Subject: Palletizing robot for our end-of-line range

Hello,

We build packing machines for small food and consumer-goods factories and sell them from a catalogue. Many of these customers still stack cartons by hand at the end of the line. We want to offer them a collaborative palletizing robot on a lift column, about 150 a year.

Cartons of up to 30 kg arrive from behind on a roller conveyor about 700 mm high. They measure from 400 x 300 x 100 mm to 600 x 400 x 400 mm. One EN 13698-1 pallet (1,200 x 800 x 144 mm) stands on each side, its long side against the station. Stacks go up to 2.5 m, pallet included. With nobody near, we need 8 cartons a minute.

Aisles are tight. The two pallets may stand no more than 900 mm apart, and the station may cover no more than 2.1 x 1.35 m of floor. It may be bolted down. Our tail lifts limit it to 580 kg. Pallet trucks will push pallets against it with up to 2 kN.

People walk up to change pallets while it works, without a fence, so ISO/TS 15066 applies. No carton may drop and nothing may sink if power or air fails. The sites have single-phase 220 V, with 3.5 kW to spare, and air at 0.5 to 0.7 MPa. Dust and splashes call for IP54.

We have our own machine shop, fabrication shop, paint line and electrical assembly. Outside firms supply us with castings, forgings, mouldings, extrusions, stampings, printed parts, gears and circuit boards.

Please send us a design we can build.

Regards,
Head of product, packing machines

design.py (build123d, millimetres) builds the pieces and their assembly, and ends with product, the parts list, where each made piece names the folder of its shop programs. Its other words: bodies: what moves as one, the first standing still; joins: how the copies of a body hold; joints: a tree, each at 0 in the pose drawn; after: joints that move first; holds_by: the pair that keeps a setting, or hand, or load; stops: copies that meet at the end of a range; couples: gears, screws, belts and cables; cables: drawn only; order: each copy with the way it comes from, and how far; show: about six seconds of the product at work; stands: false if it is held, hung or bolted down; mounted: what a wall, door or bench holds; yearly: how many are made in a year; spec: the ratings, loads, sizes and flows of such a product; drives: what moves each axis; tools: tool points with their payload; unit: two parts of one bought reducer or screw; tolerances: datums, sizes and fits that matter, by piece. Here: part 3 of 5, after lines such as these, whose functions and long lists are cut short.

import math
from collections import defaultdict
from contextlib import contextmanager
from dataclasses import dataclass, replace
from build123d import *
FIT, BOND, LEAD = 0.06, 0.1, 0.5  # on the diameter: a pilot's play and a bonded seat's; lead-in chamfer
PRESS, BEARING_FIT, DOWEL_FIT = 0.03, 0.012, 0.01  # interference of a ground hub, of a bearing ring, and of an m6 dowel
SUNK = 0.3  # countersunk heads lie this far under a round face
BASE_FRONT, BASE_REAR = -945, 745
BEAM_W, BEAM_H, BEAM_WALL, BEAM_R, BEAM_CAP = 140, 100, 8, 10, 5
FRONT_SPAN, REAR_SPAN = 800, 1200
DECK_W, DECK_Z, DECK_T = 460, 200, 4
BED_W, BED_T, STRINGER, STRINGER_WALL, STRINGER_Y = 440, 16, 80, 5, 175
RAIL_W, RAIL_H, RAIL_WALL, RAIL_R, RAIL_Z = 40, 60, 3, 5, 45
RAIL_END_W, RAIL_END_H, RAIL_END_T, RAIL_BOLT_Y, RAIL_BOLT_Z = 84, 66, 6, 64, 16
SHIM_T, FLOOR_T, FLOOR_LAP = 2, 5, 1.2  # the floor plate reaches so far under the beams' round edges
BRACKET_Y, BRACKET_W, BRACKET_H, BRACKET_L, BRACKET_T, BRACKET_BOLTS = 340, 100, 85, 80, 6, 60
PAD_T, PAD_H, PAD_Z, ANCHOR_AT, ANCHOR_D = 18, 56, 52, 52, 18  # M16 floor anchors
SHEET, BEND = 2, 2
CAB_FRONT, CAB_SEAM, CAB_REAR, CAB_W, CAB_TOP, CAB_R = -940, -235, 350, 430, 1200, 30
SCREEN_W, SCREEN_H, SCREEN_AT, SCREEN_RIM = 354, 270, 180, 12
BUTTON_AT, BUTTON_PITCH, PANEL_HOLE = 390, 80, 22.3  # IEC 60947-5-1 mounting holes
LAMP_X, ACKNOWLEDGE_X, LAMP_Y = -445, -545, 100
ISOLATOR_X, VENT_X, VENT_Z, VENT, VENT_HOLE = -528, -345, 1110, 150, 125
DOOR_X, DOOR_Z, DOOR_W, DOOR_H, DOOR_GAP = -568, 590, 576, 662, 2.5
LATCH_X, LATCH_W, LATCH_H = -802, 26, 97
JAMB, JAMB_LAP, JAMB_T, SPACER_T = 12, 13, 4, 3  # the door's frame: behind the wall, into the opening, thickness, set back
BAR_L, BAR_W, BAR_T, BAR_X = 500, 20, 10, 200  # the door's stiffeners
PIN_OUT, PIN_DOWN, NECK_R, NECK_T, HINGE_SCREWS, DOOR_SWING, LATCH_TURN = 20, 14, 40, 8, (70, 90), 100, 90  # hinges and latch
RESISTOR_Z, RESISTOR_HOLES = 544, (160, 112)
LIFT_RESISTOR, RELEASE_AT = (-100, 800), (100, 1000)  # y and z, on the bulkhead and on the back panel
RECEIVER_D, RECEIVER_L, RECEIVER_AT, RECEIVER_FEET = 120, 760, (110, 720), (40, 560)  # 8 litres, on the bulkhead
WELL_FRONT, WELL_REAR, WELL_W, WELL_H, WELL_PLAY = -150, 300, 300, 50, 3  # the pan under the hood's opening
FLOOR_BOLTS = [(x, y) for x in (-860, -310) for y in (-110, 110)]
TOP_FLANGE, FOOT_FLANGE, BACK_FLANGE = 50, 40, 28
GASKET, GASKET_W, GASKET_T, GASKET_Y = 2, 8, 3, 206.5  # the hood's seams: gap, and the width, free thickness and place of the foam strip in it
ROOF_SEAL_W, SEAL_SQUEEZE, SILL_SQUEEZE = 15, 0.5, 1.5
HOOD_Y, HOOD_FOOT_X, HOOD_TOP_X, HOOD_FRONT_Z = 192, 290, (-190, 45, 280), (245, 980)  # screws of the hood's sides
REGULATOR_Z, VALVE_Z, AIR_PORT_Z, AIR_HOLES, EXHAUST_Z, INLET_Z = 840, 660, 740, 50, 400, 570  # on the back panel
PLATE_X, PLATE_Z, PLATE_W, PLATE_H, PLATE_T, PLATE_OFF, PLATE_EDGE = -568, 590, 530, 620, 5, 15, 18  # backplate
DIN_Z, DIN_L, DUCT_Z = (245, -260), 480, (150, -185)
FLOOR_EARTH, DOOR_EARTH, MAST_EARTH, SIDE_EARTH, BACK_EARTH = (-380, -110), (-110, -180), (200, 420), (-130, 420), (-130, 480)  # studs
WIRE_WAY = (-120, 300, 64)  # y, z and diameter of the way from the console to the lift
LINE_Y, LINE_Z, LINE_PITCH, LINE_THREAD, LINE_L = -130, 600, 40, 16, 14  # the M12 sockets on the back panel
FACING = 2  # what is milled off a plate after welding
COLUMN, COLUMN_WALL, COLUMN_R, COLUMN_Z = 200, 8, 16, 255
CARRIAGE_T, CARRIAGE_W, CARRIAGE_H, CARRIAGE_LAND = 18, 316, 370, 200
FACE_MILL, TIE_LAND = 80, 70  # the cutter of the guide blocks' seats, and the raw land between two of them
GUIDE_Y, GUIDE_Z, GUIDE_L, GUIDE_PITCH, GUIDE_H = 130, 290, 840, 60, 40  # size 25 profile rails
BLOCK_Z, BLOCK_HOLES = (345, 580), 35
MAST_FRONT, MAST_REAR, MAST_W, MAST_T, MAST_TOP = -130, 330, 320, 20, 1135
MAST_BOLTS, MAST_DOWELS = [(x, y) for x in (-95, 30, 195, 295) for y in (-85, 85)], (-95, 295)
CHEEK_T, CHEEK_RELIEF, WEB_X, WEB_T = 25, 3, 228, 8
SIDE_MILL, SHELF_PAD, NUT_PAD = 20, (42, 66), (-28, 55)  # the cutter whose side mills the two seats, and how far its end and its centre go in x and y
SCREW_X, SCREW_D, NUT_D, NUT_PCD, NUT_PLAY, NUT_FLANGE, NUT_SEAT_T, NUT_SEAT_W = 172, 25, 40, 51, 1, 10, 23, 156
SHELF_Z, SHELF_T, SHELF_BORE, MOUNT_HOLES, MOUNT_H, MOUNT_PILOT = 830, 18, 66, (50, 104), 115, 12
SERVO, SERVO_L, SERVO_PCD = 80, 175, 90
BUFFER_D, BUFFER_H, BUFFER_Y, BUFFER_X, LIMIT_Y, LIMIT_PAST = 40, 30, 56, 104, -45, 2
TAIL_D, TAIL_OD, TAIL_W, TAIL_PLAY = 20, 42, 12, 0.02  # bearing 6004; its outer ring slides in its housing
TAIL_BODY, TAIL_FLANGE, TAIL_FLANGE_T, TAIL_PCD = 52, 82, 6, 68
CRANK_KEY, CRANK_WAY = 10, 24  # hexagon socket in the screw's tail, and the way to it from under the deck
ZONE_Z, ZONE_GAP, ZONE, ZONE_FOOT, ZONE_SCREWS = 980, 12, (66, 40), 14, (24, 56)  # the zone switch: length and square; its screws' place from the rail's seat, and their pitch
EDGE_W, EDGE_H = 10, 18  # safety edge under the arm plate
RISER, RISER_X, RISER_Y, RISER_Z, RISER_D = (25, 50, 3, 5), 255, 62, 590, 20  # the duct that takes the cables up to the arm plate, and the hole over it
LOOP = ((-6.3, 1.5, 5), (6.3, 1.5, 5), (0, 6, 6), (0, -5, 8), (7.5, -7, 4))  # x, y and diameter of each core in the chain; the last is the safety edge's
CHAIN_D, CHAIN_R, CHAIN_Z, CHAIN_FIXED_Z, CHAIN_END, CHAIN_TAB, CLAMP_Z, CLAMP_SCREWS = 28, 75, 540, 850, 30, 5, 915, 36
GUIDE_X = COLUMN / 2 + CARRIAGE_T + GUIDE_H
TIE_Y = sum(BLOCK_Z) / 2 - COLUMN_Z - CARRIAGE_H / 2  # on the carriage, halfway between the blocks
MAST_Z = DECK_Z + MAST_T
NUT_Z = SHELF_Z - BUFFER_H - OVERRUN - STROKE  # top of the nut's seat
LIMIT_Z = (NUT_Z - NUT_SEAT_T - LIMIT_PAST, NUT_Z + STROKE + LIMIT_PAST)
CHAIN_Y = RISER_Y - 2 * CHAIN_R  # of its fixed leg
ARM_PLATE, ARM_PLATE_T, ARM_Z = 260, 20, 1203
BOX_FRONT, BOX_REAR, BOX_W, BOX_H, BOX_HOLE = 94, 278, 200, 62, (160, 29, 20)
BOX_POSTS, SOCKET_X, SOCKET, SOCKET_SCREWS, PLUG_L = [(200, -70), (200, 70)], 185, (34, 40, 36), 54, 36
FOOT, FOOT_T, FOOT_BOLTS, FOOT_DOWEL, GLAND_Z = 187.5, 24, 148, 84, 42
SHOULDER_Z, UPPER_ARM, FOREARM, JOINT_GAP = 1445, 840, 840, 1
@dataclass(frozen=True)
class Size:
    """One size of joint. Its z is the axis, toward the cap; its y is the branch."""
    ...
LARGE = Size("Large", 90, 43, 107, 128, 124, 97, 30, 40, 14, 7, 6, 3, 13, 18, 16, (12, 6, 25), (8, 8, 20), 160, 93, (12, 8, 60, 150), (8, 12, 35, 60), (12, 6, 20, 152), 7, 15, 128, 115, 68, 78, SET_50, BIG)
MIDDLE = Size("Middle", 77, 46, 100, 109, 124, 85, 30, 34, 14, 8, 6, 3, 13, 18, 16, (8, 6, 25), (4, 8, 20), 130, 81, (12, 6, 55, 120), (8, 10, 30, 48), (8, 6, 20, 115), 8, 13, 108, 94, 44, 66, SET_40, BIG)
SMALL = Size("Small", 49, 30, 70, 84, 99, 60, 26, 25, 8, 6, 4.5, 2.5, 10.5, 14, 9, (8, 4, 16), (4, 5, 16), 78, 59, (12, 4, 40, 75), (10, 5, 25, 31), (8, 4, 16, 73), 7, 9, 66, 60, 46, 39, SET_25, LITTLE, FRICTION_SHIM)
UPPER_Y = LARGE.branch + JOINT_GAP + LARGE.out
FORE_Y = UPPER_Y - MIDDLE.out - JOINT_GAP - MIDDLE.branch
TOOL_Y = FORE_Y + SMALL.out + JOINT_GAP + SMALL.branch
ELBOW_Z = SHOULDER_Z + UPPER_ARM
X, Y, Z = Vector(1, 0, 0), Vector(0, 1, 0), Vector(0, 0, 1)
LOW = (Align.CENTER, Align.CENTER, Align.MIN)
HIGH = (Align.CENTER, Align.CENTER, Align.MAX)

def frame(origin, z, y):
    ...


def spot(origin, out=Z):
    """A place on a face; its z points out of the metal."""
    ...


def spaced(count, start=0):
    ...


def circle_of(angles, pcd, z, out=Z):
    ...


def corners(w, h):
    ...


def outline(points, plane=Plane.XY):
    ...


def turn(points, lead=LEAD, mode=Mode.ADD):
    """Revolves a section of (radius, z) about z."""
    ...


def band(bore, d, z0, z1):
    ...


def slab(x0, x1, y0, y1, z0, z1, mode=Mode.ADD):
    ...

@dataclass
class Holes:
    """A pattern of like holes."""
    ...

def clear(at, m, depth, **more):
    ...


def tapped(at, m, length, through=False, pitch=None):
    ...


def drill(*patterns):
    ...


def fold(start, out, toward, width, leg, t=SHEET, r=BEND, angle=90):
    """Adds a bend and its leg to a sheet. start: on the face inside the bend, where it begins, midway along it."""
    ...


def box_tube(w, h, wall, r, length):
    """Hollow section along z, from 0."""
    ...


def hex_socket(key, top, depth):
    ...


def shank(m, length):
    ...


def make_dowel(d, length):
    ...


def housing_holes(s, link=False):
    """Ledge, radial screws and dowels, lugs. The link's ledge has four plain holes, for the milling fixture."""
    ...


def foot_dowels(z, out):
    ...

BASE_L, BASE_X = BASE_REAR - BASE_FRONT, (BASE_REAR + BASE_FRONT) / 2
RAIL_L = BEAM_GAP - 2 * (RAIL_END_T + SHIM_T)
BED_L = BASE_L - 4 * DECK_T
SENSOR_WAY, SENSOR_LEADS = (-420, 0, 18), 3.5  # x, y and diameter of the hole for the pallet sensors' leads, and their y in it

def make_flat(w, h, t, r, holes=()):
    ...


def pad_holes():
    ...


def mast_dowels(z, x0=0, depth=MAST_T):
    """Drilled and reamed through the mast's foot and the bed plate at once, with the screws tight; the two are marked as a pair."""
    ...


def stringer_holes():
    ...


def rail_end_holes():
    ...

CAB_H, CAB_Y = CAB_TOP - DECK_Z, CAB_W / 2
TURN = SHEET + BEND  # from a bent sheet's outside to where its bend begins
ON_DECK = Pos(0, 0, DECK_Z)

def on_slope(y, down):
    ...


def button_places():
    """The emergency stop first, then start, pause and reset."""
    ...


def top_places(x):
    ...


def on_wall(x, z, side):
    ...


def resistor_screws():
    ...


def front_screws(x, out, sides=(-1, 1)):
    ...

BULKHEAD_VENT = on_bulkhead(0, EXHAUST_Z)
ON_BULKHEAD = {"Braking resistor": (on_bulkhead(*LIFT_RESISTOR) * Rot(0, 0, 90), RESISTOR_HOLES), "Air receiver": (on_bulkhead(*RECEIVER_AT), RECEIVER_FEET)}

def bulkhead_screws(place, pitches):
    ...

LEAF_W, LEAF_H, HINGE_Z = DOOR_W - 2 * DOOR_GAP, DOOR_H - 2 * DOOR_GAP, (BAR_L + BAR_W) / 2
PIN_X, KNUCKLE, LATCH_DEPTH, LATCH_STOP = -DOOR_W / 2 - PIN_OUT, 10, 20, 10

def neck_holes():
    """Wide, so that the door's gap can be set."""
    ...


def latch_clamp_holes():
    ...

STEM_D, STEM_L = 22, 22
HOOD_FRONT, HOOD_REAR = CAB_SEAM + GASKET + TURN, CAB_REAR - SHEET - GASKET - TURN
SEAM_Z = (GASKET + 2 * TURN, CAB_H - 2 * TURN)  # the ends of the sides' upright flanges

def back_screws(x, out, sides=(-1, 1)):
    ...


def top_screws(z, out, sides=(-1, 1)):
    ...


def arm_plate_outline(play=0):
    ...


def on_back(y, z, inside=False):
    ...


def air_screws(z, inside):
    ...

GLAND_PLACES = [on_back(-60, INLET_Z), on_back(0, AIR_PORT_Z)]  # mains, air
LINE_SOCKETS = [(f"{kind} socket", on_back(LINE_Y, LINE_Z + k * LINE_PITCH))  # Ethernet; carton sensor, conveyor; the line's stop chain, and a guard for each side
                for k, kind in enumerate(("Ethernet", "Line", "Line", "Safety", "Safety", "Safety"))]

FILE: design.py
def make_back_panel():
    y = CAB_Y - TURN
    with BuildPart() as panel:
        slab(CAB_REAR - SHEET, CAB_REAR, -y, y, 0, CAB_H - TURN)
        fold((CAB_REAR - SHEET, 0, CAB_H - TURN), Z, -X, 2 * y, 0)
        extrude(outline([(CAB_REAR - TURN, -y), (CAB_REAR - TURN, y), (CAB_REAR - TOP_FLANGE, CAB_Y - TOP_FLANGE), (CAB_REAR - TOP_FLANGE, TOP_FLANGE - CAB_Y)], Plane.XY.offset(CAB_H)), SHEET, dir=-Z)
        with BuildSketch(on_back(0, EXHAUST_Z)):
            RectangleRounded(VENT_HOLE, VENT_HOLE, 2)
        extrude(amount=-SHEET, mode=Mode.SUBTRACT)
        drill(clear(back_screws(CAB_REAR, X), 6, SHEET), clear(air_screws(REGULATOR_Z, False) + air_screws(VALVE_Z, False), 5, SHEET), Holes(GLAND_PLACES, 20.3, SHEET))
        drill(Holes([on_back(*RELEASE_AT)], PANEL_HOLE, SHEET), Holes([place for _, place in LINE_SOCKETS], LINE_THREAD + 0.3, SHEET))
    return panel.part


def make_gland(m, bore):
    with BuildPart() as gland:
        with BuildSketch():
            RegularPolygon(m / 2 + 2, 6, major_radius=False)
        extrude(amount=16)
        turn([(0, -10), (m / 2, -10), (m / 2, 0), (m / 2 + 1, 16), (m / 2 + 1, 20), (bore / 2 + 1, 24), (0, 24)], 0)
        Cylinder(bore / 2, 60, mode=Mode.SUBTRACT)
    return gland.part


def make_line_socket():
    """IEC 61076-2-101, M12, sealed with or without its plug. Its contacts are left undrawn"""
    with BuildPart() as socket:
        with BuildSketch():
            RegularPolygon(LINE_THREAD / 2 + 1.5, 6, major_radius=False)
        extrude(amount=4)
        turn([(0, -LINE_L), (LINE_THREAD / 2, -LINE_L), (LINE_THREAD / 2, 0), (7.5, 0), (7.5, 13), (6, 13), (6, 5), (4.1, 5), (4.1, 12), (0, 12)], 0.3)
    return socket.part


def make_earth_stud():
    with BuildPart() as stud:
        turn([(0, 0), (10, 0), (10, 2), (3, 2), (3, 16), (0, 16)], 0)
    return stud.part


def make_ring_lug():
    with BuildPart() as lug:
        turn(band(6.4, 12, 0, 1), 0)
        slab(4.5, 12, -2.5, 2.5, 0, 1)
        with Locations(spot((10, 0, 2.8), X)):
            Cylinder(2.8, 10, align=LOW)
    return lug.part


def air_threads():
    return tapped([spot((side * AIR_HOLES / 2, 0, 0), -Z) for side in (-1, 1)], 5, 10)


def make_regulator():
    """Filter regulator with G1/2 ports, knob, bowl and gauge."""
    with BuildPart() as unit:
        Box(70, 56, 64, align=LOW)
        with Locations(spot((0, 0, 34), Y)):
            Cylinder(20, 88, align=LOW)
        with Locations(spot((0, 0, 40), -Y)):
            Cylinder(23, 72, align=LOW)
        turn(band(0, 42, 64, 80), 2)
        for side in (-1, 1):
            with Locations(spot((side * 35, 0, 34), X * side)):
                Cylinder(20.96 / 2, 12, align=HIGH, mode=Mode.SUBTRACT)
        drill(air_threads())
    return unit.part


def receiver_threads():
    return tapped([spot((x, y, 0), -Z) for x, y in corners(*RECEIVER_FEET)], 5, 10)


def make_receiver():
    """It stands along y on two saddles; the head at its top holds the check valve and the pressure switch."""
    r, axis = RECEIVER_D / 2, RECEIVER_D / 2 + 4
    with BuildPart() as tank:
        with Locations(spot((0, 0, axis), Y)):
            Cylinder(r, RECEIVER_L)
        fillet(tank.edges().filter_by(GeomType.CIRCLE), 0.6 * r)
        with GridLocations(0, RECEIVER_FEET[1], 1, 2):
            Box(RECEIVER_FEET[0] + 20, 30, 20, align=LOW)
        with Locations((0, RECEIVER_L / 2 + 10, axis)):
            Box(44, 30, 44)
        drill(receiver_threads())
    return tank.part


def make_valve():
    with BuildPart() as unit:
        Box(66, 44, 27, align=LOW)
        slab(33, 75, -14, 14, 1, 27)
        drill(air_threads())
    return unit.part


# Controls, by name: width, height, depth and place on the backplate
ON_RAIL = {"Breaker": (36, 85, 70, -210, DIN_Z[0]), "Contactor": (45, 80, 85, -165, DIN_Z[0]), "Safety relay": (90, 100, 110, -45, DIN_Z[0]), "Control supply": (40, 120, 110, 25, DIN_Z[0]),
           "Arm breaker": (36, 85, 70, 67, DIN_Z[0]), "Input output module": (100, 100, 70, 140, DIN_Z[0]), "Terminal block": (200, 55, 45, -80, DIN_Z[1])}
ON_PLATE = {"Arm supply": (178, 270, 64, -150, -18), "Controller": (150, 200, 60, 30, -18), "Lift drive": (55, 170, 160, 150, -18), "Mains filter": (55, 110, 45, 220, -18)}
CONTACTOR_PITCH, DIN_H, DUCT_W, DUCT_H, DUCT_PITCH, EAR = 50, 7.5, 30, 25, 20, 14
BACKPLATE = frame((PLATE_X, SHEET - CAB_Y + PLATE_OFF + PLATE_T, PLATE_Z), Y, Z)


def ear_screws(w, h, z=0):
    return [spot((x, side * (h + EAR) / 2, z)) for side in (-1, 1) for x in ((-w / 3, w / 3) if w > 100 else (0,))]


def strip_screws(z=0):
    return [spot((side * (DIN_L / 2 - 12), 0, z)) for side in (-1, 1)]


def backplate_holes():
    units = [Pos(u, v) * p for w, h, _, u, v in ON_PLATE.values() for p in ear_screws(w, h)]
    strips = [Pos(0, v) * p for v in DIN_Z + DUCT_Z for p in strip_screws()]
    return [tapped(units + strips, 5, PLATE_T, True), clear([spot((x, y, 0)) for x, y in corners(PLATE_W - 2 * PLATE_EDGE, PLATE_H - 2 * PLATE_EDGE)], 6, PLATE_T)]


def make_backplate():
    with BuildPart() as plate:
        with BuildSketch():
            RectangleRounded(PLATE_W, PLATE_H, 6)
        extrude(amount=-PLATE_T)
        drill(*backplate_holes())
    return plate.part


def make_weld_bush():
    with BuildPart() as bush:
        turn([(0, 0), (10, 0), (10, 1.5), (6, 1.5), (6, PLATE_OFF), (3, PLATE_OFF), (3, 2), (0, 2)], 0)
    return bush.part


def make_din_rail():
    """EN 60715, 35 x 7.5."""
    half = [(13.5, 0), (13.5, DIN_H - 1), (17.5, DIN_H - 1), (17.5, DIN_H), (12.5, DIN_H), (12.5, 1)]
    with BuildPart() as rail:
        extrude(outline(half + [(-y, z) for y, z in half[::-1]], Plane.YZ), DIN_L / 2, both=True)
        drill(clear(strip_screws(1), 5, 1))
    return rail.part


def make_duct():
    with BuildPart() as duct:
        Box(DIN_L, DUCT_W, DUCT_H, align=LOW)
        slab(-DIN_L / 2, DIN_L / 2, 1.5 - DUCT_W / 2, DUCT_W / 2 - 1.5, 1.5, DUCT_H, Mode.SUBTRACT)
        with Locations((0, 0, 7)), GridLocations(DUCT_PITCH, 0, DIN_L // DUCT_PITCH - 1, 1):
            Box(8, DUCT_W, DUCT_H, align=LOW, mode=Mode.SUBTRACT)
        drill(clear(strip_screws(1.5), 5, 1.5))
    return duct.part


def terminal_rows(w, h, z):
    with Locations((0, 0, z)), GridLocations(9, h - 14, min(int(w / 9), 12), 2):
        Box(5, 5, 3, align=HIGH, mode=Mode.SUBTRACT)


def make_rail_unit(w, h, depth, *_):
    with BuildPart() as unit:
        slab(-w / 2, w / 2, -h / 2, h / 2, DIN_H, 0.7 * depth)
        slab(-w / 2, w / 2, 14 - h / 2, h / 2 - 14, DIN_H, depth)
        terminal_rows(w, h, 0.7 * depth)
        for side in (-1, 1):
            extrude(outline([(side * y, z) for y, z in ((17.6, DIN_H), (17.6, DIN_H - 1), (16.9, DIN_H - 1), (17.6, 2), (19, 2), (19, DIN_H))], Plane.YZ), w / 2 - 2, both=True)
    return unit.part


def make_plate_unit(w, h, depth, *_):
    with BuildPart() as unit:
        Box(w, h, depth, align=LOW)
        Box(w, h + 2 * EAR, 2, align=LOW)
        terminal_rows(w, h, depth)
        drill(clear(ear_screws(w, h, 2), 5, 2))
    return unit.part


def resistor_threads():
    return tapped([spot((x, y, 0), -Z) for x, y in corners(*RESISTOR_HOLES)], 5, 10)


def make_braking_resistor():
    w, h = RESISTOR_HOLES
    with BuildPart() as unit:
        with GridLocations(w, h, 2, 2):
            Cylinder(7, 16, align=LOW)
        slab(-w / 2 - 10, w / 2 + 10, -h / 2 - 10, h / 2 + 10, 15, 30)
        with Locations((0, 0, 30)), GridLocations(16, 0, 11, 1):
            Box(3, h + 20, 14, align=LOW)
        drill(resistor_threads())
    return unit.part


# ---------------------------------------------------------------- lift; x and y are the product's
MAST_H, MAST_INNER = MAST_TOP - MAST_Z, GUIDE_Y - CHEEK_T / 2
HEAD_T = 18
HEAD_Z = ARM_Z - ARM_PLATE_T - HEAD_T
HEAD_BOLTS = corners(136, 56) + corners(56, 136)
NUT_ANGLES = [a + b for a in (90, 270) for b in (-45, 0, 45)]  # DIN 69051
NUT_SCREWS = NUT_ANGLES[1:5]  # the other two lie over the seat's slot

MOUNT_Z = SHELF_Z + SHELF_T
SEAT_END, JOURNAL_D, JOURNAL_Z, LOCK_Z, SCREW_TOP = WEB_X - 10, 20, MOUNT_Z - MOUNT_PILOT - 4, MOUNT_Z + 25, MOUNT_Z + 60
SERVO_Z, TAIL_Z = MOUNT_Z + MOUNT_H, MAST_Z - TAIL_W - 4
WEB_WINDOWS, WEB_WINDOW_D = (SCREW_TOP + 5, SERVO_Z + 65), 60  # for a driver to the coupling's screws, and for the motor's leads


def buffer_places(x, z, out):
    return [spot((x, side * BUFFER_Y, z), out) for side in (-1, 1)]


def tail_screws(z):
    return circle_of(spaced(3, 60), TAIL_PCD, z)


def mast_foot_holes():
    axis = Pos(SCREW_X, 0)
    return [clear([spot((*p, MAST_T)) for p in MAST_BOLTS], 16, MAST_T), tapped(buffer_places(BUFFER_X, MAST_T, Z), 8, MAST_T, True),
            mast_dowels(MAST_T), tapped([axis * p for p in tail_screws(MAST_T)], 5, MAST_T, True), Holes([axis * spot((0, 0, MAST_T))], TAIL_BODY + 3, MAST_T)]


def tail_housing_section():
    """It hangs in a wide hole in the mast's foot, and its screws are tightened with the nut run down to it; z = 0 is the foot's top."""
    bore, body, flange = (TAIL_OD + TAIL_PLAY) / 2, TAIL_BODY / 2, TAIL_FLANGE / 2
    return [(bore, 2 - MAST_T), (body, 2 - MAST_T), (body, 0), (flange, 0), (flange, TAIL_FLANGE_T), (bore, TAIL_FLANGE_T)]


def tail_housing_holes():
    return clear(tail_screws(TAIL_FLANGE_T), 6, TAIL_FLANGE_T)


def make_tail_housing():
    with BuildPart() as housing:
        turn(tail_housing_section())
        drill(tail_housing_holes())
    return housing.part


def make_mast_foot():
    with BuildPart() as plate:
        with BuildSketch(Pos((MAST_FRONT + MAST_REAR) / 2, 0)):
            RectangleRounded(MAST_REAR - MAST_FRONT, MAST_W, 10)
        extrude(amount=MAST_T)
        drill(*mast_foot_holes())
    return plate.part


def guide_screws():
    count = int(GUIDE_L / GUIDE_PITCH)
    return [GUIDE_PITCH * (k - (count - 1) / 2) for k in range(count)]


RAIL_SEAT = GUIDE_Z - 5 - MAST_Z  # where it begins; below it the edge is cut back, since the foot keeps the mill's spindle away


def cheek_outline(stock=0):
    depth = MAST_REAR - GUIDE_X - 10
    return [(CHEEK_RELIEF, 0), (depth, 0), (depth, 80), (WEB_X + WEB_T + 10 - GUIDE_X, MAST_H), (-stock, MAST_H), (-stock, RAIL_SEAT), (CHEEK_RELIEF, RAIL_SEAT)]


def zone_threads():
    """Both cheeks have them."""
    return tapped([spot((ZONE_SCREWS[0], ZONE_Z - MAST_Z + side * ZONE_SCREWS[1] / 2, 0), -Z) for side in (-1, 1)], 5, 12)


def cheek_holes():
    return tapped([spot((0, GUIDE_Z + GUIDE_L / 2 - MAST_Z + v, CHEEK_T / 2), -X) for v in guide_screws()], 6, 14)


def make_mast_cheek():
    """Its edge x = 0 is milled after welding, and carries a rail."""
    with BuildPart() as cheek:
        extrude(outline(cheek_outline()), CHEEK_T)
        drill(cheek_holes(), zone_threads())
    return cheek.part


def chain_screws(z=0):
    return [spot((0, v * CHAIN_END, z)) for v in (0.25, 0.75)]


def web_holes():
    middle = Pos(0, -MAST_Z - MAST_H / 2, WEB_T)
    return [tapped([middle * spot((LIMIT_Y, z, 0)) for z in LIMIT_Z], 12, WEB_T, True, 1), Holes([middle * spot((0, z, 0)) for z in WEB_WINDOWS], WEB_WINDOW_D, WEB_T),
            tapped([middle * spot((CHAIN_Y + side * CLAMP_SCREWS / 2, CLAMP_Z, 0)) for side in (-1, 1)], 5, WEB_T, True), tapped([middle * Pos(CHAIN_Y, CHAIN_FIXED_Z) * p for p in chain_screws()], 4, WEB_T, True)]


def make_mast_web():
    return make_flat(2 * MAST_INNER, MAST_H, WEB_T, 2, web_holes())


def shelf_holes(t=SHELF_T):
    return [tapped([spot((x, y, t)) for x, y in corners(*MOUNT_HOLES)], 8, t, True), tapped(buffer_places(0, 0, -Z), 8, t, True), Holes([spot((0, 0, t))], SHELF_BORE, t)]


def side_milled(pad, z, up, toward):
    """Takes off what the side of a cutter does that lies along x, comes in from toward and stands on the up side of the seat at z."""
    x, y = pad
    with BuildSketch(Plane.YZ.offset(x)) as cutter, Locations((0, z + up * SIDE_MILL / 2)):
        SlotCenterToCenter(2 * y, SIDE_MILL)
    extrude(cutter.sketch, 5 * SIDE_MILL, dir=toward, mode=Mode.SUBTRACT)


def shelf_outline():
    half = [(WEB_X - SCREW_X, MAST_INNER), (GUIDE_X - SCREW_X + 16, MAST_INNER), (-48, 75)]
    return outline(half + [(x, -y) for x, y in half[::-1]])


def make_mast_shelf():
    """About the ball screw's axis; its front corners are cut back for the guide blocks. The motor mount's seat is milled from the open front, in the set-up of the rails' seats,
    and the mount is screwed down with the nut run up to it."""
    with BuildPart() as shelf:
        extrude(shelf_outline(), SHELF_T + FACING)
        drill(*shelf_holes(SHELF_T + FACING))
        side_milled(SHELF_PAD, SHELF_T, 1, -X)
    return shelf.part


def make_column():
    with BuildPart() as tube:
        box_tube(COLUMN, COLUMN, COLUMN_WALL, COLUMN_R, HEAD_Z - COLUMN_Z)
    return tube.part


def head_dowels(z, depth):
    """Drilled and reamed through the arm plate and the column's head at once, with the screws tight; the two are marked as a pair."""
    return Holes([spot((side * HEAD_BOLTS[-1][1], 0, z)) for side in (-1, 1)], 8, depth, reamed=True)


def head_holes():
    return [tapped([spot((*p, HEAD_T)) for p in HEAD_BOLTS], 10, HEAD_T, True), head_dowels(HEAD_T, HEAD_T)]


def make_column_head(t=HEAD_T):
    """It stands on the middle of the column's wall, so that weld and head pass the wiper."""
    return make_flat(COLUMN - COLUMN_WALL, COLUMN - COLUMN_WALL, t, COLUMN_R - COLUMN_WALL / 2, head_holes() * (t == HEAD_T))


def carriage_holes():
    return clear([spot((side * GUIDE_Y + u, z - COLUMN_Z - CARRIAGE_H / 2 + v, CARRIAGE_T)) for side in (-1, 1) for z in BLOCK_Z for u, v in corners(BLOCK_HOLES, BLOCK_HOLES)], 6, CARRIAGE_T)


def carriage_ties():
    """Beside the column: they hold the weldment down on two parallels while it is milled."""
    return clear([spot((x, TIE_Y + y, CARRIAGE_T)) for x, y in corners(2 * GUIDE_Y, TIE_LAND / 2)], 8, CARRIAGE_T + FACING)


def carriage_seats():
    """Where the cutter's centre ends, and the way it came from."""
    return [(side * (CARRIAGE_LAND + FACE_MILL) / 2, TIE_Y + end * (TIE_LAND + FACE_MILL) / 2, end) for side in (-1, 1) for end in (-1, 1)]


def make_carriage():
    """z = 0 is the four seats of the guide blocks, milled once column and nut seat are welded on."""
    with BuildPart() as plate:
        with BuildSketch(Plane.XY.offset(-FACING)):
            RectangleRounded(CARRIAGE_W, CARRIAGE_H, 6)
        extrude(amount=CARRIAGE_T + FACING)
        with BuildSketch():
            for x, y, end in carriage_seats():
                SlotCenterPoint((x, end * CARRIAGE_H), (x, y), FACE_MILL)
        extrude(amount=-FACING, mode=Mode.SUBTRACT)
        drill(carriage_holes(), carriage_ties())
    return plate.part


def nut_seat_holes(stock=0):
    return tapped(circle_of(NUT_SCREWS, NUT_PCD, NUT_SEAT_T), 6, NUT_SEAT_T + stock, True)


def nut_seat_outline():
    """A fork, which is pushed on over the nut."""
    front, rear = COLUMN / 2 + CARRIAGE_T + FACING - SCREW_X, SEAT_END - SCREW_X
    with BuildSketch() as sketch:
        with Locations((front, 0)):
            Rectangle(rear - front, NUT_SEAT_W, align=(Align.MIN, Align.CENTER))
        SlotCenterPoint((rear, 0), (0, 0), NUT_D + NUT_PLAY, mode=Mode.SUBTRACT)
    return sketch.sketch


def make_nut_seat():
    """Its pad, milled from behind in the set-up of the guide blocks' seats, rests on the nut's flange; the nut finds its own centre before its screws are tightened."""
    with BuildPart() as seat:
        extrude(Pos(0, 0, -FACING) * nut_seat_outline(), NUT_SEAT_T + FACING)
        side_milled(NUT_PAD, 0, -1, X)
        drill(nut_seat_holes())
    return seat.part


def socket_screws(z):
    return [spot((0, side * SOCKET_SCREWS / 2, z)) for side in (-1, 1)]


def arm_plate_holes():
    top = ARM_PLATE_T
    small = [spot((*p, top)) for p in BOX_POSTS] + [Pos(SOCKET_X, 0) * p for p in socket_screws(top)]
    return [clear([spot((*p, top)) for p in HEAD_BOLTS], 10, top, counter=(17, 10.5)), tapped([spot((x, y, top)) for x, y in corners(FOOT_BOLTS, FOOT_BOLTS)], 12, top, True), tapped(small, 5, top, True),
            Holes(foot_dowels(top, Z), 8, 12, reamed=True, through=False), head_dowels(top, top), Holes([spot((RISER_X, RISER_Y, top))], RISER_D, top)]


RISER_L = ARM_Z - ARM_PLATE_T - RISER_Z
CHAIN_SEAT = frame((RISER[0] / 2, 0, 0), X, Z)


def riser_holes():
    """For the chain's moving end, and for the safety edge's lead."""
    return [tapped([CHAIN_SEAT * p for p in chain_screws()], 4, RISER[2], True), Holes([spot((0, RISER[1] / 2, RISER_L - EDGE_H / 2), Y)], 6, RISER[2])]


def make_riser():
    with BuildPart() as tube:
        box_tube(*RISER, RISER_L)
        drill(*riser_holes())
    return tube.part


def make_chain_end(axis):
    """Its tab lies on z = 0, and the chain hangs from its socket, so far out."""
    socket = spot((0, 0, axis), -Y)
    with BuildPart() as end:
        slab(-8, 8, -CHAIN_END, CHAIN_END, 0, CHAIN_TAB)
        with Locations(socket):
            Cylinder(CHAIN_D / 2 + 3, CHAIN_END, align=LOW)
            Cylinder(CHAIN_D / 2, CHAIN_END, align=LOW, mode=Mode.SUBTRACT)
        drill(clear(chain_screws(CHAIN_TAB), 4, CHAIN_TAB))
    return end.part


def make_arm_socket():
    """Here the arm's supply, bus, safety lines and air part from the cabinet's. Its mouth looks at the foot."""
    length, width, height = SOCKET
    with BuildPart() as socket:
        Box(length, width, height, align=LOW)
        Box(14, SOCKET_SCREWS + 12, 3, align=LOW)
        slab(-length / 2, 0, 3 - width / 2, width / 2 - 3, 3, height - 3, Mode.SUBTRACT)
        slab(-length / 2, 0, 4, 8, height - 3, height - 1, Mode.SUBTRACT)
        drill(clear(socket_screws(3), 5, 3))
    return socket.part


def make_arm_plug():
    """Keyed. Its locking lever and contacts are left undrawn"""
    length, width, height = SOCKET
    with BuildPart() as plug:
        slab(-PLUG_L, -length / 2, -width / 2, width / 2, 1, height)
        slab(-length / 2, 0, 3.1 - width / 2, width / 2 - 3.1, 3.1, height - 3.1)
        slab(-length / 2, 0, 4.1, 7.9, height - 3.1, height - 1.1)
    return plug.part


def make_arm_plate():
    with BuildPart() as plate:
        extrude(arm_plate_outline(), ARM_PLATE_T)
        drill(*arm_plate_holes())
    return plate.part


def make_cable_box():
    y, middle, length = BOX_W / 2 - TURN, (BOX_FRONT + BOX_REAR - TURN - SHEET) / 2, BOX_REAR - TURN - SHEET - BOX_FRONT
    with BuildPart() as box:
        slab(BOX_FRONT, BOX_REAR - TURN, -y, y, BOX_H - SHEET, BOX_H)
        for side in (-1, 1):
            fold((middle, side * y, BOX_H - SHEET), Y * side, -Z, length, BOX_H - TURN)
        fold((BOX_REAR - TURN, 0, BOX_H - SHEET), X, -Z, 2 * y - 2 * SHEET, BOX_H - TURN)
        drill(clear([spot((*p, BOX_H)) for p in BOX_POSTS], 5, SHEET), Holes([spot((BOX_HOLE[0], -BOX_W / 2, BOX_HOLE[1]), -Y)], BOX_HOLE[2], SHEET))
    return box.part


def guide_section(play=0):
    half = [(11.5 + play, 0), (11.5 + play, 9), (9 + play, 11.5), (9 + play, 14.5), (11.5 + play, 17), (11.5 + play, 22 + play)]
    return outline(half + [(-x, z) for x, z in half[::-1]], Plane.XZ)


def guide_holes():
    return clear([spot((0, v, 22)) for v in guide_screws()], 6, 22, counter=(11, 9))


def make_guide_rail():
    with BuildPart() as rail:
        extrude(guide_section(), GUIDE_L / 2, both=True)
        drill(guide_holes())
    return rail.part


def block_threads():
    return tapped([spot((x, y, GUIDE_H)) for x, y in corners(BLOCK_HOLES, BLOCK_HOLES)], 6, 8)


def make_guide_block():
    with BuildPart() as block:
        slab(-24, 24, -29, 29, 5.5, GUIDE_H)
        slab(-23, 23, -42, 42, 5.5, GUIDE_H - 1)
        extrude(guide_section(0.05), 42, both=True, mode=Mode.SUBTRACT)
        drill(block_threads())
    return block.part


def make_ball_screw():
    """It hangs from its lock nut. Without power, a ratchet in its tail winds the lift up against the brake. The ball track is left undrawn"""
    steps = [(TAIL_D + BEARING_FIT, TAIL_Z, TAIL_Z + TAIL_W), (SCREW_D, TAIL_Z + TAIL_W, JOURNAL_Z), (JOURNAL_D + BEARING_FIT, JOURNAL_Z, LOCK_Z - 2), (JOURNAL_D, LOCK_Z - 2, LOCK_Z + 10), (17, LOCK_Z + 10, SCREW_TOP)]
    with BuildPart() as screw:
        turn([(0, steps[0][1] - MAST_Z), *((d / 2, z - MAST_Z) for d, *ends in steps for z in ends), (0, SCREW_TOP - MAST_Z)])
        hex_socket(CRANK_KEY, TAIL_Z - MAST_Z + CRANK_KEY, CRANK_KEY)
    return screw.part


def make_ball_nut():
    with BuildPart() as nut:
        turn([(SCREW_D / 2 + 0.05, -NUT_FLANGE), (31, -NUT_FLANGE), (31, 0), (NUT_D / 2, 0), (NUT_D / 2, 41), (SCREW_D / 2 + 0.05, 41)])
        with GridLocations(58, 0, 2, 1):
            Box(10, 62, NUT_FLANGE, align=HIGH, mode=Mode.SUBTRACT)
        drill(clear(circle_of(NUT_ANGLES, NUT_PCD, 0), 6, NUT_FLANGE))
    return nut.part


def mount_holes():
    return [clear([spot((x, y, 12)) for x, y in corners(*MOUNT_HOLES)], 8, 12), tapped(circle_of(spaced(4, 45), SERVO_PCD, MOUNT_H), 6, 12, True)]


def make_motor_mount():
    """Holds the screw's pair of thrust bearings and the servo."""
    with BuildPart() as mount:
        slab(-SERVO / 2, SERVO / 2, -MOUNT_HOLES[1] / 2 - 10, MOUNT_HOLES[1] / 2 + 10, 0, 12)
        slab(-SERVO / 2, SERVO / 2, -SERVO / 2, SERVO / 2, MOUNT_H - 12, MOUNT_H)
        turn([(0, -MOUNT_PILOT), (SHELF_BORE / 2 - 1, -MOUNT_PILOT), (SHELF_BORE / 2 - 1, 0), (36, 0), (36, MOUNT_H), (0, MOUNT_H)])
        turn([(0, -MOUNT_PILOT), (15.1, -MOUNT_PILOT), (15.1, 18), (28, 18), (28, MOUNT_H - 4), (35, MOUNT_H - 4), (35, MOUNT_H), (0, MOUNT_H)], 0, Mode.SUBTRACT)
        slab(0, SERVO / 2, -19, 19, 35, 95, Mode.SUBTRACT)
        drill(*mount_holes())
    return mount.part


def make_mount_sleeve():
    """The thrust bearings' inner rings and their spacers."""
    with BuildPart() as sleeve:
        turn([(JOURNAL_D / 2, -MOUNT_PILOT - 4), (18, -MOUNT_PILOT - 4), (18, -MOUNT_PILOT - 0.1), (15, -MOUNT_PILOT - 0.1), (15, 18.1), (18, 18.1), (18, 25), (JOURNAL_D / 2, 25)])
    return sleeve.part


COUPLING_SCREWS = [spot((5, 14, z), X) for z in (9, 51)]


def coupling_threads():
    return tapped([p * Pos(0, 0, -5.5) for p in COUPLING_SCREWS], 4, 14, True)


def make_coupling():
    with BuildPart() as coupling:
        turn([(8.5, 0), (20, 0), (20, 22), (17, 22), (17, 38), (20, 38), (20, 60), (9.5, 60), (9.5, 35), (0, 35), (0, 25), (8.5, 25)])
        for z in (0, 38):
            slab(-0.5, 0.5, 0, 20, z, z + 22, Mode.SUBTRACT)
        drill(coupling_threads(), clear([p * Pos(0, 0, 12) for p in COUPLING_SCREWS], 4, 16.5, counter=(7.5, 12)))
    return coupling.part


def servo_holes():
    return clear(circle_of(spaced(4, 45), SERVO_PCD, 8), 6, 8)


def make_servo():
    with BuildPart() as motor:
        Box(SERVO, SERVO, SERVO_L, align=LOW)
        with Locations((0, 0, 8)), GridLocations(SERVO - 14, SERVO - 14, 2, 2):
            Box(16, 16, SERVO_L, align=LOW, mode=Mode.SUBTRACT)
        turn(band(0, 70 - FIT, -3, 0))
        slab(SERVO / 2, SERVO / 2 + 10, -20, 20, 50, 80)
        turn(band(0, 19.1, -3, 120), 0, Mode.SUBTRACT)
        drill(servo_holes())
    return motor.part


def make_servo_shaft():
    return make_dowel(19, 159)


def make_buffer():
    with BuildPart() as buffer:
        turn([*shank(8, 16), (4, 0), (BUFFER_D / 2, 0), (BUFFER_D / 2, BUFFER_H - 4), (BUFFER_D / 2 - 2, BUFFER_H), (0, BUFFER_H)], 0)
    return buffer.part


def make_safety_edge():
    """Runs round under the arm plate's rim. If a hand lies on the hood's opening, the lift stops and goes back up."""
    with BuildPart() as edge:
        with BuildSketch():
            add(arm_plate_outline())
            add(arm_plate_outline(-EDGE_W), mode=Mode.SUBTRACT)
        extrude(amount=-EDGE_H)
    return edge.part


CLAMP_H = 34


def clamp_holes():
    return clear([spot((side * CLAMP_SCREWS / 2, 0, CLAMP_H)) for side in (-1, 1)], 5, CLAMP_H, counter=(9.5, 6))


def make_loop_clamp():
    """Takes the pull off the cores, over the chain's fixed end. Its halves and insert are drawn as one"""
    with BuildPart() as clamp:
        Box(CLAMP_SCREWS + 14, 20, CLAMP_H, align=LOW)
        drill(clamp_holes(), *(Holes([spot((-y, 10, RISER_X + x - WEB_X - WEB_T), Y)], d + 0.2, 20) for x, y, d in LOOP))
    return clamp.part


def make_limit_sensor():
    with BuildPart() as sensor:
        turn(band(0, 12, -WEB_T - 7, 14))
        with BuildSketch():
            RegularPolygon(8.5, 6, major_radius=False)
        extrude(amount=4)
    return sensor.part


def zone_holes():
    return clear([spot((ZONE_SCREWS[0], side * ZONE_SCREWS[1] / 2, ZONE_FOOT)) for side in (-1, 1)], 5, ZONE_FOOT)


def make_zone_switch():
    """On the inside of a cheek, with x = 0 at the rail's seat. It sees the carriage's back only while the safety edge is 320 or more over the hood."""
    (length, w), front = ZONE, COLUMN / 2 + CARRIAGE_T + FACING + ZONE_GAP - GUIDE_X
    with BuildPart() as switch:
        slab(ZONE_SCREWS[0] - 16, front + length, -ZONE_SCREWS[1] / 2 - 8, ZONE_SCREWS[1] / 2 + 8, 0, ZONE_FOOT)
        slab(front, front + length, -w / 2, w / 2, ZONE_FOOT, ZONE_FOOT + w)
        drill(zone_holes())
    return switch.part


# ---------------------------------------------------------------- where each copy goes, and in what order
PLACES, BODIES, JOINS, ORDER = defaultdict(list), defaultdict(list), [], []
BENCHES = [ORDER]


def direction(v):
    return [round(c, 5) + 0.0 for c in v]


def along(place, v=Z):
    """A direction of a place, in the product's frame."""
    return (place * Pos(v)).position - place.position


def copy_of(piece, place, body="frame"):
    PLACES[piece].append(place)
    name = f"{piece}-{len(PLACES[piece])}"
    BODIES[body].append(name)
    return name


def step(names, way, travel):
    move = {"path": [direction(v) for v in way]} if isinstance(way, list) else {"from": direction(way), "travel": travel}
    BENCHES[-1].append({"put": names, **(move if BENCHES[-1] else {})})


def join(how, name, *others):
    JOINS.extend([name, other, how] for other in others)


def fit(piece, place, travel=100, way=None, body="frame", **joins):
    """Puts one copy, along its own z unless a way is given."""
    name = copy_of(piece, place, body)
    step([name], along(place) if way is None else way, travel)
    for how, others in joins.items():
        join(how, name, *([others] if isinstance(others, str) else others))
    return name


def fit_all(piece, places, travel, body="frame", **joins):
    """Puts copies along their own z, those that come the same way in one step."""
    ways, names = defaultdict(list), []
    for place in places:
        names.append(copy_of(piece, place, body))
        ways[tuple(direction(along(place)))].append(names[-1])
        for how, other in joins.items():
            join(how, names[-1], other)
    for way, some in ways.items():
        step(some, Vector(way), travel)
    return names


def screws(m, length, places, body="frame", kind="Screw"):
    return fit_all(f"{kind} M{m}x{length}", places, length + 2, body)


def screw_into(holes, at, m, length, body="frame"):
    """A screw in each hole of a pattern, seated in its counterbore or countersink."""
    down = SUNK if holes.sink else holes.counter[1] if holes.counter else 0
    return screws(m, length, [at * p * Pos(0, 0, -down) for p in holes.at], body, "Countersunk screw" if holes.sink else "Screw")


@contextmanager
def bench(name, way, travel=0):
    """What is put inside is built aside, and then goes in as one."""
    BENCHES.append([])
    yield
    steps = BENCHES.pop()
    ORDER.append({"group": name, "steps": steps})
    step(["@" + name], way, travel)


EARTH_LUGS = {}


def earth_point(name, panel, place, body="frame"):
    """A stud of its own, masked when the panel is coated; the wire leaves along the place's x."""
    fit("Earth stud", place, 20, body=body, weld=panel)
    for piece, z in (("Serrated washer M6", 2), ("Earth lug", 2.7), ("Nut M6", 3.7)):
        fit(piece, place * Pos(0, 0, z), 20, body=body)
    EARTH_LUGS[name] = (body, place)


def lay_out_base():
    middle = Pos(BASE_X, 0, DECK_Z)
    deck = fit("Deck", middle)
    bed = fit("Bed plate", middle * Pos(0, 0, -DECK_T - BED_T), 100, -Z, weld=deck)
    stringers = [frame((BASE_X - BED_L / 2, side * STRINGER_Y, BEAM_H + STRINGER / 2), X, Z) for side in (-1, 1)]
    tubes = [fit("Stringer", place, 100, -Z, weld=bed) for place in stringers]
    for side in (-1, 1):
        fit("Deck end", frame((BASE_X + side * (BASE_L / 2 - DECK_T), 0, BEAM_H), X * side, Z), 20, weld=deck)
    beams = []
    for piece, span, end, out in (("Front beam", FRONT_SPAN, BASE_FRONT, -X), ("Rear beam", REAR_SPAN, BASE_REAR, X)):
        centre = Vector(end, 0, BEAM_H / 2) - out * BEAM_W / 2
        beam = fit(piece, frame(centre + Y * (span / 2 - BEAM_CAP), -Y, Z), 20, -Z, weld=[deck, *tubes])
        beams.append(beam)
        for side in (-1, 1):
            fit("Beam cap", frame(centre + Y * side * (span / 2 - BEAM_CAP), Y * side, Z), 20, weld=beam)
            fit("Bracket pad", frame((end, side * BRACKET_Y, PAD_Z), out, Z), 20, weld=beam)
    fit("Floor plate", Pos(BASE_X, 0, 0), 20, -Z, weld=beams)
    for place in stringers:
        holes = [place * p for p in stringer_holes().at]
        at = frame((holes[0].position + holes[1].position) / 2, -Z, Y)
        fit("Pallet sensor", at, 20)
        screws(4, 16, [p * Pos(0, 0, 11) for p in holes])
    for pad in list(PLACES["Bracket pad"]):
        out = along(pad)
        fit("Floor bracket", Plane(pad.position + out * PAD_T - Z * PAD_Z, x_dir=out, z_dir=Z).location, 20, out)
        seats = [pad * p * Pos(0, 0, BRACKET_T) for p in pad_holes().at]
        fit_all("Washer M12", seats, 10)
        screws(12, 25, [p * Pos(0, 0, 2.5) for p in seats])
    for side in (-1, 1):
        ends = [Plane((BASE_X + end * (RAIL_L / 2 + RAIL_END_T), side * (FRONT_SPAN - RAIL_END_W) / 2, RAIL_Z), x_dir=-Y * side, z_dir=-X * end).location for end in (-1, 1)]
        with bench(f"pallet rail {'left' if side > 0 else 'right'}", Z, 100):
            rail = fit("Pallet rail", frame((BASE_X - RAIL_L / 2, side * (FRONT_SPAN - RAIL_W) / 2, RAIL_Z), X, Z))
            for place in ends:
                fit("Rail end", place, 20, -along(place), weld=rail)
        for place in ends:
            fit("Rail shim", place * Pos(0, 0, -SHIM_T), 100, Z)
            screw_into(rail_end_holes(), place, 8, 16)


SCREW_AXIS = Pos(SCREW_X, 0, 0)
ZONE_AT = frame((GUIDE_X, -MAST_INNER, ZONE_Z), Y, -Z)
ARM_PLATE_AT, FOOT_AT = Pos(0, 0, ARM_Z - ARM_PLATE_T), Pos(0, 0, ARM_Z)


def lay_out_lift():
    """Screw and servo go in before the column, whose fork then slides over the nut."""
    web_at, shelf_at = frame((WEB_X, 0, MAST_Z + MAST_H / 2), X, Z), SCREW_AXIS * Pos(0, 0, SHELF_Z)
    with bench("mast", Z, 50):
        foot = fit("Mast foot", ON_DECK)
        cheeks = [fit("Mast cheek", frame((GUIDE_X, side * GUIDE_Y + CHEEK_T / 2, MAST_Z), -Y, Z), 50, Z, weld=foot) for side in (-1, 1)]
        web = fit("Mast web", web_at, 120, weld=[foot, *cheeks])
        fit("Mast shelf", shelf_at, 100, -X, weld=[web, *cheeks])
        earth_point("mast", cheeks[0], frame((MAST_EARTH[0], -GUIDE_Y - CHEEK_T / 2, MAST_EARTH[1]), -Y, X))
    fit_all("Dowel 12x40", mast_dowels(MAST_Z - 40).at, 45, press=foot)
    for x, y in MAST_BOLTS[::-1]:
        fit("Screw M16x40", Pos(x, y, MAST_Z), way=[Z * 45, X * (MAST_FRONT - x if x < WEB_X else 60)])
    fit_all("Buffer", [ON_DECK * p for p in mast_foot_holes()[1].at] + [shelf_at * p for p in shelf_holes()[1].at], 20)
    fit_all("Limit sensor", [web_at * p for p in web_holes()[0].at], 20)
    fit("Zone switch", ZONE_AT, 20)
    screw_into(zone_holes(), ZONE_AT, 5, 25)
    fit("Tail housing", SCREW_AXIS * Pos(0, 0, MAST_Z), 30)
    screw_into(tail_housing_holes(), SCREW_AXIS * Pos(0, 0, MAST_Z), 5, 16)
    clamp_at, end_at = (frame((WEB_X + WEB_T, CHAIN_Y, z), X, Z) for z in (CLAMP_Z, CHAIN_FIXED_Z))
    fit("Loop clamp", clamp_at, 20)
    screw_into(clamp_holes(), clamp_at, 5, 35)
    fit("Fixed chain end", end_at, 20)
    screws(4, 10, [end_at * p for p in chain_screws(CHAIN_TAB)])
    for side in (-1, 1):
        at = frame((GUIDE_X, side * GUIDE_Y, GUIDE_Z + GUIDE_L / 2), -X, Z)
        fit("Guide rail", at, 30)
        screw_into(guide_holes(), at, 6, 25)
        for z in BLOCK_Z:
            fit("Guide block", frame((GUIDE_X, side * GUIDE_Y, z), -X, Z), MAST_TOP + 50 - z, Z, "column")
    tail, seat_at, mount_at, servo_at = (SCREW_AXIS * Pos(0, 0, z) for z in (TAIL_Z, NUT_Z - NUT_SEAT_T, MOUNT_Z, SERVO_Z))
    with bench("ball screw", Z, MAST_H + 30):
        screw = copy_of("Ball screw", SCREW_AXIS * Pos(0, 0, MAST_Z), "lift screw")
        step([screw, copy_of("Ball nut", seat_at, "column")], Z, 0)
        rings = [copy_of("Tail bearing outer ring", tail), copy_of("Tail bearing inner ring", tail, "lift screw")]
        step(rings, -Z, 20)
        join("press", screw, rings[1])
    sleeve = copy_of("Thrust bearing sleeve", mount_at, "lift screw")
    step([copy_of("Motor mount", mount_at), sleeve], Z, 320)
    join("press", sleeve, screw)
    screw_into(mount_holes()[0], mount_at, 8, 30)
    fit("Lock nut M20", SCREW_AXIS * Pos(0, 0, LOCK_Z), 260, body="lift screw")
    at = SCREW_AXIS * Pos(0, 0, SCREW_TOP - 25)
    coupling = fit("Coupling", at, 260, body="lift screw", clamp=screw)
    shaft = copy_of("Lift servo shaft", servo_at * Pos(0, 0, -40), "lift screw")
    step([copy_of("Lift servo", servo_at), shaft], Z, 220)
    join("clamp", coupling, shaft)
    screw_into(servo_holes(), servo_at, 6, 20)
    fit_all("Screw M4x16", [at * p for p in COUPLING_SCREWS], 90, "lift screw")
    carriage_at = frame((COLUMN / 2 + CARRIAGE_T, 0, COLUMN_Z + CARRIAGE_H / 2), -X, Z)
    with bench("column", -X, 130):
        column = fit("Column", Pos(0, 0, COLUMN_Z), body="column")
        fit("Column head", Pos(0, 0, HEAD_Z), 20, body="column", weld=column)
        carriage = fit("Carriage", carriage_at, 20, X, "column", weld=column)
        fit("Nut seat", seat_at, 20, X, "column", weld=carriage)
    screw_into(carriage_holes(), carriage_at, 6, 25, "column")
    for p in circle_of(NUT_SCREWS, NUT_PCD, -NUT_FLANGE, -Z):  # the column is run up for the driver
        fit("Screw M6x20", seat_at * p, way=[-Z * 28, -X * 350], body="column")


def lay_out_arm_plate():
    """It goes on once the hood is there, and the chain is screwed to its riser through the open back."""
    riser_at = Pos(RISER_X, RISER_Y, RISER_Z)
    fit_all("Dowel 8x20", head_dowels(HEAD_Z + HEAD_T - 10, HEAD_T).at, 15, "column", press="Column head-1")
    with bench("arm plate", Z, RISER_L + 50):
        plate = fit("Arm plate", ARM_PLATE_AT, body="column")
        fit("Riser", riser_at, 20, -Z, "column", weld=plate)
        fit("Safety edge", ARM_PLATE_AT, RISER_L + 20, -Z, "column", glue=plate)
    screw_into(arm_plate_holes()[0], ARM_PLATE_AT, 10, 25, "column")
    fit("Moving chain end", riser_at * CHAIN_SEAT, 60, body="column")
    screws(4, 8, [riser_at * CHAIN_SEAT * p for p in chain_screws(CHAIN_TAB)], "column")


def by_door(place, *moves):
    """The way out for a piece inside the console: its own first moves, then through the door."""
    at = sum(moves, place.position)
    return [*moves, Vector(DOOR_X, 90, DOOR_Z + DOOR_H / 3) - at, Y * 300]


def panel_device(piece, place, block="Contact block"):
    fit(piece, place, STEM_L + 5)
    fit(block, place * Pos(0, 0, -SHEET), way=by_door(place, along(place) * -70))


DOOR_AT = ON_DECK * on_wall(DOOR_X, DOOR_Z, 1)
LATCH_AT, PINS = DOOR_AT * Pos(DOOR_X - LATCH_X, 0), [DOOR_AT * Pos(PIN_X, side * HINGE_Z, -PIN_DOWN) for side in (-1, 1)]
ENTRY_AT = frame((CAB_SEAM - SHEET, *WIRE_WAY[:2]), -X, Z)

def lay_out_hood():
    beyond = (GASKET + TURN + SILL_SQUEEZE - SEAL_SQUEEZE) / 2
    for x in (HOOD_FRONT - beyond, HOOD_REAR + beyond):  # across the deck, into the hood's lower corners
        fit("Cross sill seal", Pos(x, 0, DECK_Z), way=[Z * 15, X * 3, Y * CAB_W], glue="Deck-1")
    with bench("hood", Z, CAB_H + 20):
        top = fit("Hood top", Pos(0, 0, CAB_TOP - 2 * SHEET))
        fit_all("Clinch nut M5", top_screws(CAB_TOP - 2 * SHEET, -Z), 10, press=top)
        floor = CAB_TOP - 2 * SHEET - WELL_H
        well = fit("Hood well", Pos(0, 0, floor), 20, -Z, weld=top)
        fit("Roof seal", Pos(0, 0, CAB_TOP - 2 * SHEET), WELL_H + 10, -Z, glue=top)
        for piece in ("Column wiper", "Riser wiper"):
            fit(piece, Pos(0, 0, floor + SHEET), WELL_H + 10, glue=well)
        for name, side in (("left", 1), ("right", -1)):
            with bench(f"hood side {name}", Y * side, 60):
                panel = fit(f"Hood side {name}", ON_DECK)
                fit_all("Clinch standoff M5", [ON_DECK * p for p in back_screws(HOOD_REAR + BEND, -X, (side,)) + front_screws(HOOD_FRONT - BEND, X, (side,))], 10, press=panel)
                earth_point(name, panel, frame((SIDE_EARTH[0], side * (CAB_Y - SHEET), SIDE_EARTH[1]), -Y * side, -X * side))
                for x, out in ((HOOD_FRONT, -X), (HOOD_REAR, X)):
                    fit("Seam seal", ON_DECK * frame(Vector(x, side * GASKET_Y, sum(SEAM_Z) / 2) + out * TURN, out, Z), 10, glue=panel)
                fit("Side sill seal", ON_DECK * frame(((HOOD_FRONT + HOOD_REAR) / 2, side * GASKET_Y, GASKET), -Z, X), 10, glue=panel)
                fit("Sill spacer", ON_DECK * spot((HOOD_FOOT_X, side * HOOD_Y, GASKET), -Z), 10, glue=panel)
        screws(5, 8, top_screws(CAB_TOP, Z), kind="Button screw")
    for side in (-1, 1):
        fit("Screw M6x16", Pos(HOOD_FOOT_X, side * HOOD_Y, DECK_Z + GASKET + SHEET), way=[Z * 43, -Y * side * 20, X * 150])
    for place in (ON_DECK * p for p in front_screws(CAB_SEAM - SHEET, -X)):
        fit("Button screw M5x10", place, way=by_door(place, -X * 20, -Y * math.copysign(40, place.position.Y)))
    lay_out_arm_plate()
    with bench("back panel", X, 120):
        back = fit("Back panel", ON_DECK)
        earth_point("back", back, ON_DECK * on_back(*BACK_EARTH, True) * Rot(0, 0, -90))
        fit("Exhaust fan", ON_DECK * on_back(0, EXHAUST_Z), 50, snap=back)
        fit("Release button", ON_DECK * on_back(*RELEASE_AT), STEM_L + 5)
        fit("Contact block", ON_DECK * on_back(*RELEASE_AT) * Pos(0, 0, -SHEET), STEM_L + 5, -X)
        for piece, z, inside in (("Filter regulator", REGULATOR_Z, False), ("Air valve", VALVE_Z, True)):
            fit(piece, ON_DECK * on_back(0, z, inside), 20)
            screws(5, 10, [ON_DECK * p for p in air_screws(z, not inside)], kind="Button screw")
        for place in GLAND_PLACES:
            fit("Gland", ON_DECK * place, 15)
            fit("Gland nut", ON_DECK * place * Pos(0, 0, -SHEET) * Rot(180, 0, 0), 15)
        for piece, place in LINE_SOCKETS:
            fit(piece, ON_DECK * place, LINE_L + 5)
            fit("Socket nut", ON_DECK * place * Pos(0, 0, -SHEET) * Rot(180, 0, 0), LINE_L)
    screws(5, 10, [ON_DECK * p for p in back_screws(CAB_REAR, X)], kind="Button screw")


def lay_out_door():
    """The shop screws the door to its hinges, and the tongue to its latch, with the door open."""
    def by_vent(place, *moves):
        return [*moves, Vector(VENT_X + 25, 0, VENT_Z + 15) - sum(moves, place.position), -Y * 300]

    for pin in PINS:
        fit("Hinge neck", pin, way=by_door(pin, -Y * 40, -X * 100), body="door")
        place = pin * spot((0, 22, 0), Y)
        fit("Hinge pin", place, way=by_door(place, Z * 50, -Y * 60))
    with bench("door", Y, 40):
        door = fit("Door", DOOR_AT, body="door")
        for place in [Pos(0, side * HINGE_Z) for side in (-1, 1)] + [Pos(side * BAR_X, 0) * Rot(0, 0, 90) for side in (-1, 1)]:
            fit("Door bar", DOOR_AT * Pos(0, 0, -SHEET - BAR_T / 2) * place, 20, -Y, "door", weld=door)
        earth_point("door", door, DOOR_AT * frame((*DOOR_EARTH, -SHEET), -Z, Y), "door")
        fit("Door seal", DOOR_AT * Pos(0, 0, -SHEET), 20, -Y, "door", glue=door)
        fit("Latch", LATCH_AT, 40, body="door")
        fit("Latch clamp", LATCH_AT, 30, -Y, "door")
        screw_into(latch_clamp_holes(), LATCH_AT, 4, 8, "door")
    for place in (pin * p for pin in PINS for p in neck_holes().at):
        fit("Screw M6x16", place, way=by_vent(place, -Y * 80), body="door")
    fit("Latch tongue", LATCH_AT, way=by_vent(LATCH_AT, -Y * 60), body="latch")


def lay_out_cabinet():
    wall_screws = backplate_holes()[1]
    with bench("console", Z, 50):
        shell = fit("Console", ON_DECK)
        fit_all("Weld bush", [BACKPLATE * p * Pos(0, 0, -PLATE_T - PLATE_OFF) for p in wall_screws.at], 20, weld=shell)
        spacer = fit("Door frame spacer", DOOR_AT * Pos(0, 0, -SHEET), 20, -Y, weld=shell)
        fit("Door frame", DOOR_AT * Pos(0, 0, -SHEET - SPACER_T), 20, -Y, weld=spacer)
        for place in PINS:
            fit("Hinge bracket", place, 30, -Y, weld=[shell, spacer])
        bulkhead = fit("Bulkhead", ON_DECK, 720, X, weld=shell)
        earth_point("console", bulkhead, Pos(*FLOOR_EARTH, DECK_Z + SHEET))
        fit("Console lid", ON_DECK, 350, Z, weld=[shell, bulkhead])
        fit("Outlet filter", ON_DECK * BULKHEAD_VENT, 50, snap=bulkhead)
        for piece, (place, pitches) in ON_BULKHEAD.items():
            fit(piece, ON_DECK * place, 20)
            for seat in (ON_DECK * p for p in bulkhead_screws(place, pitches)):
                fit("Button screw M5x10", seat, way=by_door(seat, -X * 60))
    fit("Bulkhead grommet", ENTRY_AT, way=by_door(ENTRY_AT, -X * 100), press=bulkhead)
    place = Pos(*SENSOR_WAY[:2], DECK_Z + SHEET)
    fit("Deck grommet", place, way=by_door(place, Z * 60), press=bulkhead)
    for place in (Pos(*p, DECK_Z + SHEET) for p in FLOOR_BOLTS):
        fit("Screw M8x20", place, way=by_door(place, Z * 60))
    lay_out_hood()
    fit("Braking resistor", frame((CAB_FRONT + SHEET, 0, RESISTOR_Z), X, Z), way=[X * 300, Y * 400])
    fit_all("Sealing washer M5", [ON_DECK * p for p in resistor_screws()], 10)
    screws(5, 10, [ON_DECK * p * Pos(0, 0, 1) for p in resistor_screws()], kind="Button screw")
    with bench("backplate", Y, 450):
        fit("Backplate", BACKPLATE)
        rails = {}
        for piece, rows, t in (("DIN rail", DIN_Z, 1), ("Wiring duct", DUCT_Z, 1.5)):
            for v in rows:
                rails[v] = fit(piece, BACKPLATE * Pos(0, v), 20)
                screws(5, 8, [BACKPLATE * Pos(0, v) * p for p in strip_screws(t)], kind="Button screw")
        for piece, (w, h, _, u, v) in ON_PLATE.items():
            fit(piece, BACKPLATE * Pos(u, v), 20)
            screws(5, 8, [BACKPLATE * Pos(u, v) * p for p in ear_screws(w, h, 2)], kind="Button screw")
        for piece, (*_, u, v) in ON_RAIL.items():
            for k in range(2 if piece == "Contactor" else 1):
                fit(piece, BACKPLATE * Pos(u + k * CONTACTOR_PITCH, v), 20, snap=rails[v])
    screw_into(wall_screws, BACKPLATE, 6, 12)
    screen_at = ON_DECK * on_slope(0, SCREEN_AT)
    screen = fit("Touchscreen", screen_at, 50)
    for turn_by in (0, 180):
        for v in (-SCREEN_H / 4, SCREEN_H / 4):
            at = screen_at * Rot(0, 0, turn_by) * Pos(SCREEN_W / 2 - SCREEN_RIM, v)
            fit("Screen clamp", at, way=by_door(at, along(at, X) * 8, along(at) * -100), clamp=screen)
    for piece, place in zip(("Emergency stop", "Button", "Button", "Button"), button_places()):
        panel_device(piece, ON_DECK * place)
    for piece, x in (("Pallet lamp", LAMP_X), ("Button", ACKNOWLEDGE_X)):
        for place in top_places(x):
            panel_device(piece, ON_DECK * place)
    panel_device("Isolator knob", ON_DECK * on_wall(ISOLATOR_X, VENT_Z, -1), "Isolator switch")
    lay_out_door()
    fit("Vent", ON_DECK * on_wall(VENT_X, VENT_Z, -1), 50, snap=shell)


@dataclass(frozen=True)
class ArmAxis:
    """A joint as fitted: its housing moves with one body, and its output with another."""
    name: str
    size: Size
    at: Location
    case: str
    output: str
    ratio: int

    reducer = property(lambda j: f"{j.size.name} {j.ratio} to 1")
    rotor = property(lambda j: f"{j.name} rotor")


J1 = ArmAxis("base", LARGE, frame((0, 0, SHOULDER_Z), Z, Y), "shoulder", "column", 120)
J2 = ArmAxis("shoulder", LARGE, frame((0, UPPER_Y, SHOULDER_Z), Y, Z), "upper arm", "shoulder", 160)
J3 = ArmAxis("elbow", MIDDLE, frame((0, UPPER_Y, ELBOW_Z), Y, -Z), "upper arm", "forearm", 160)
J4 = ArmAxis("wrist", SMALL, frame((FOREARM, FORE_Y, ELBOW_Z), -Y, -X), "forearm", "wrist", 160)
J5 = ArmAxis("tool", SMALL, frame((FOREARM, TOOL_Y, ELBOW_Z), Z, -Y), "wrist", "tool", 100)
AXES = (J1, J2, J3, J4, J5)
LINK_AT = frame((0, FORE_Y, ELBOW_Z), -X, Y)
FUSE_AT = LINK_AT * Pos(housing_holes(MIDDLE, True)[0].at[-1].position + Z * MIDDLE.ledge)
MOTORS, GEARS, HOUSINGS = {}, {}, {}
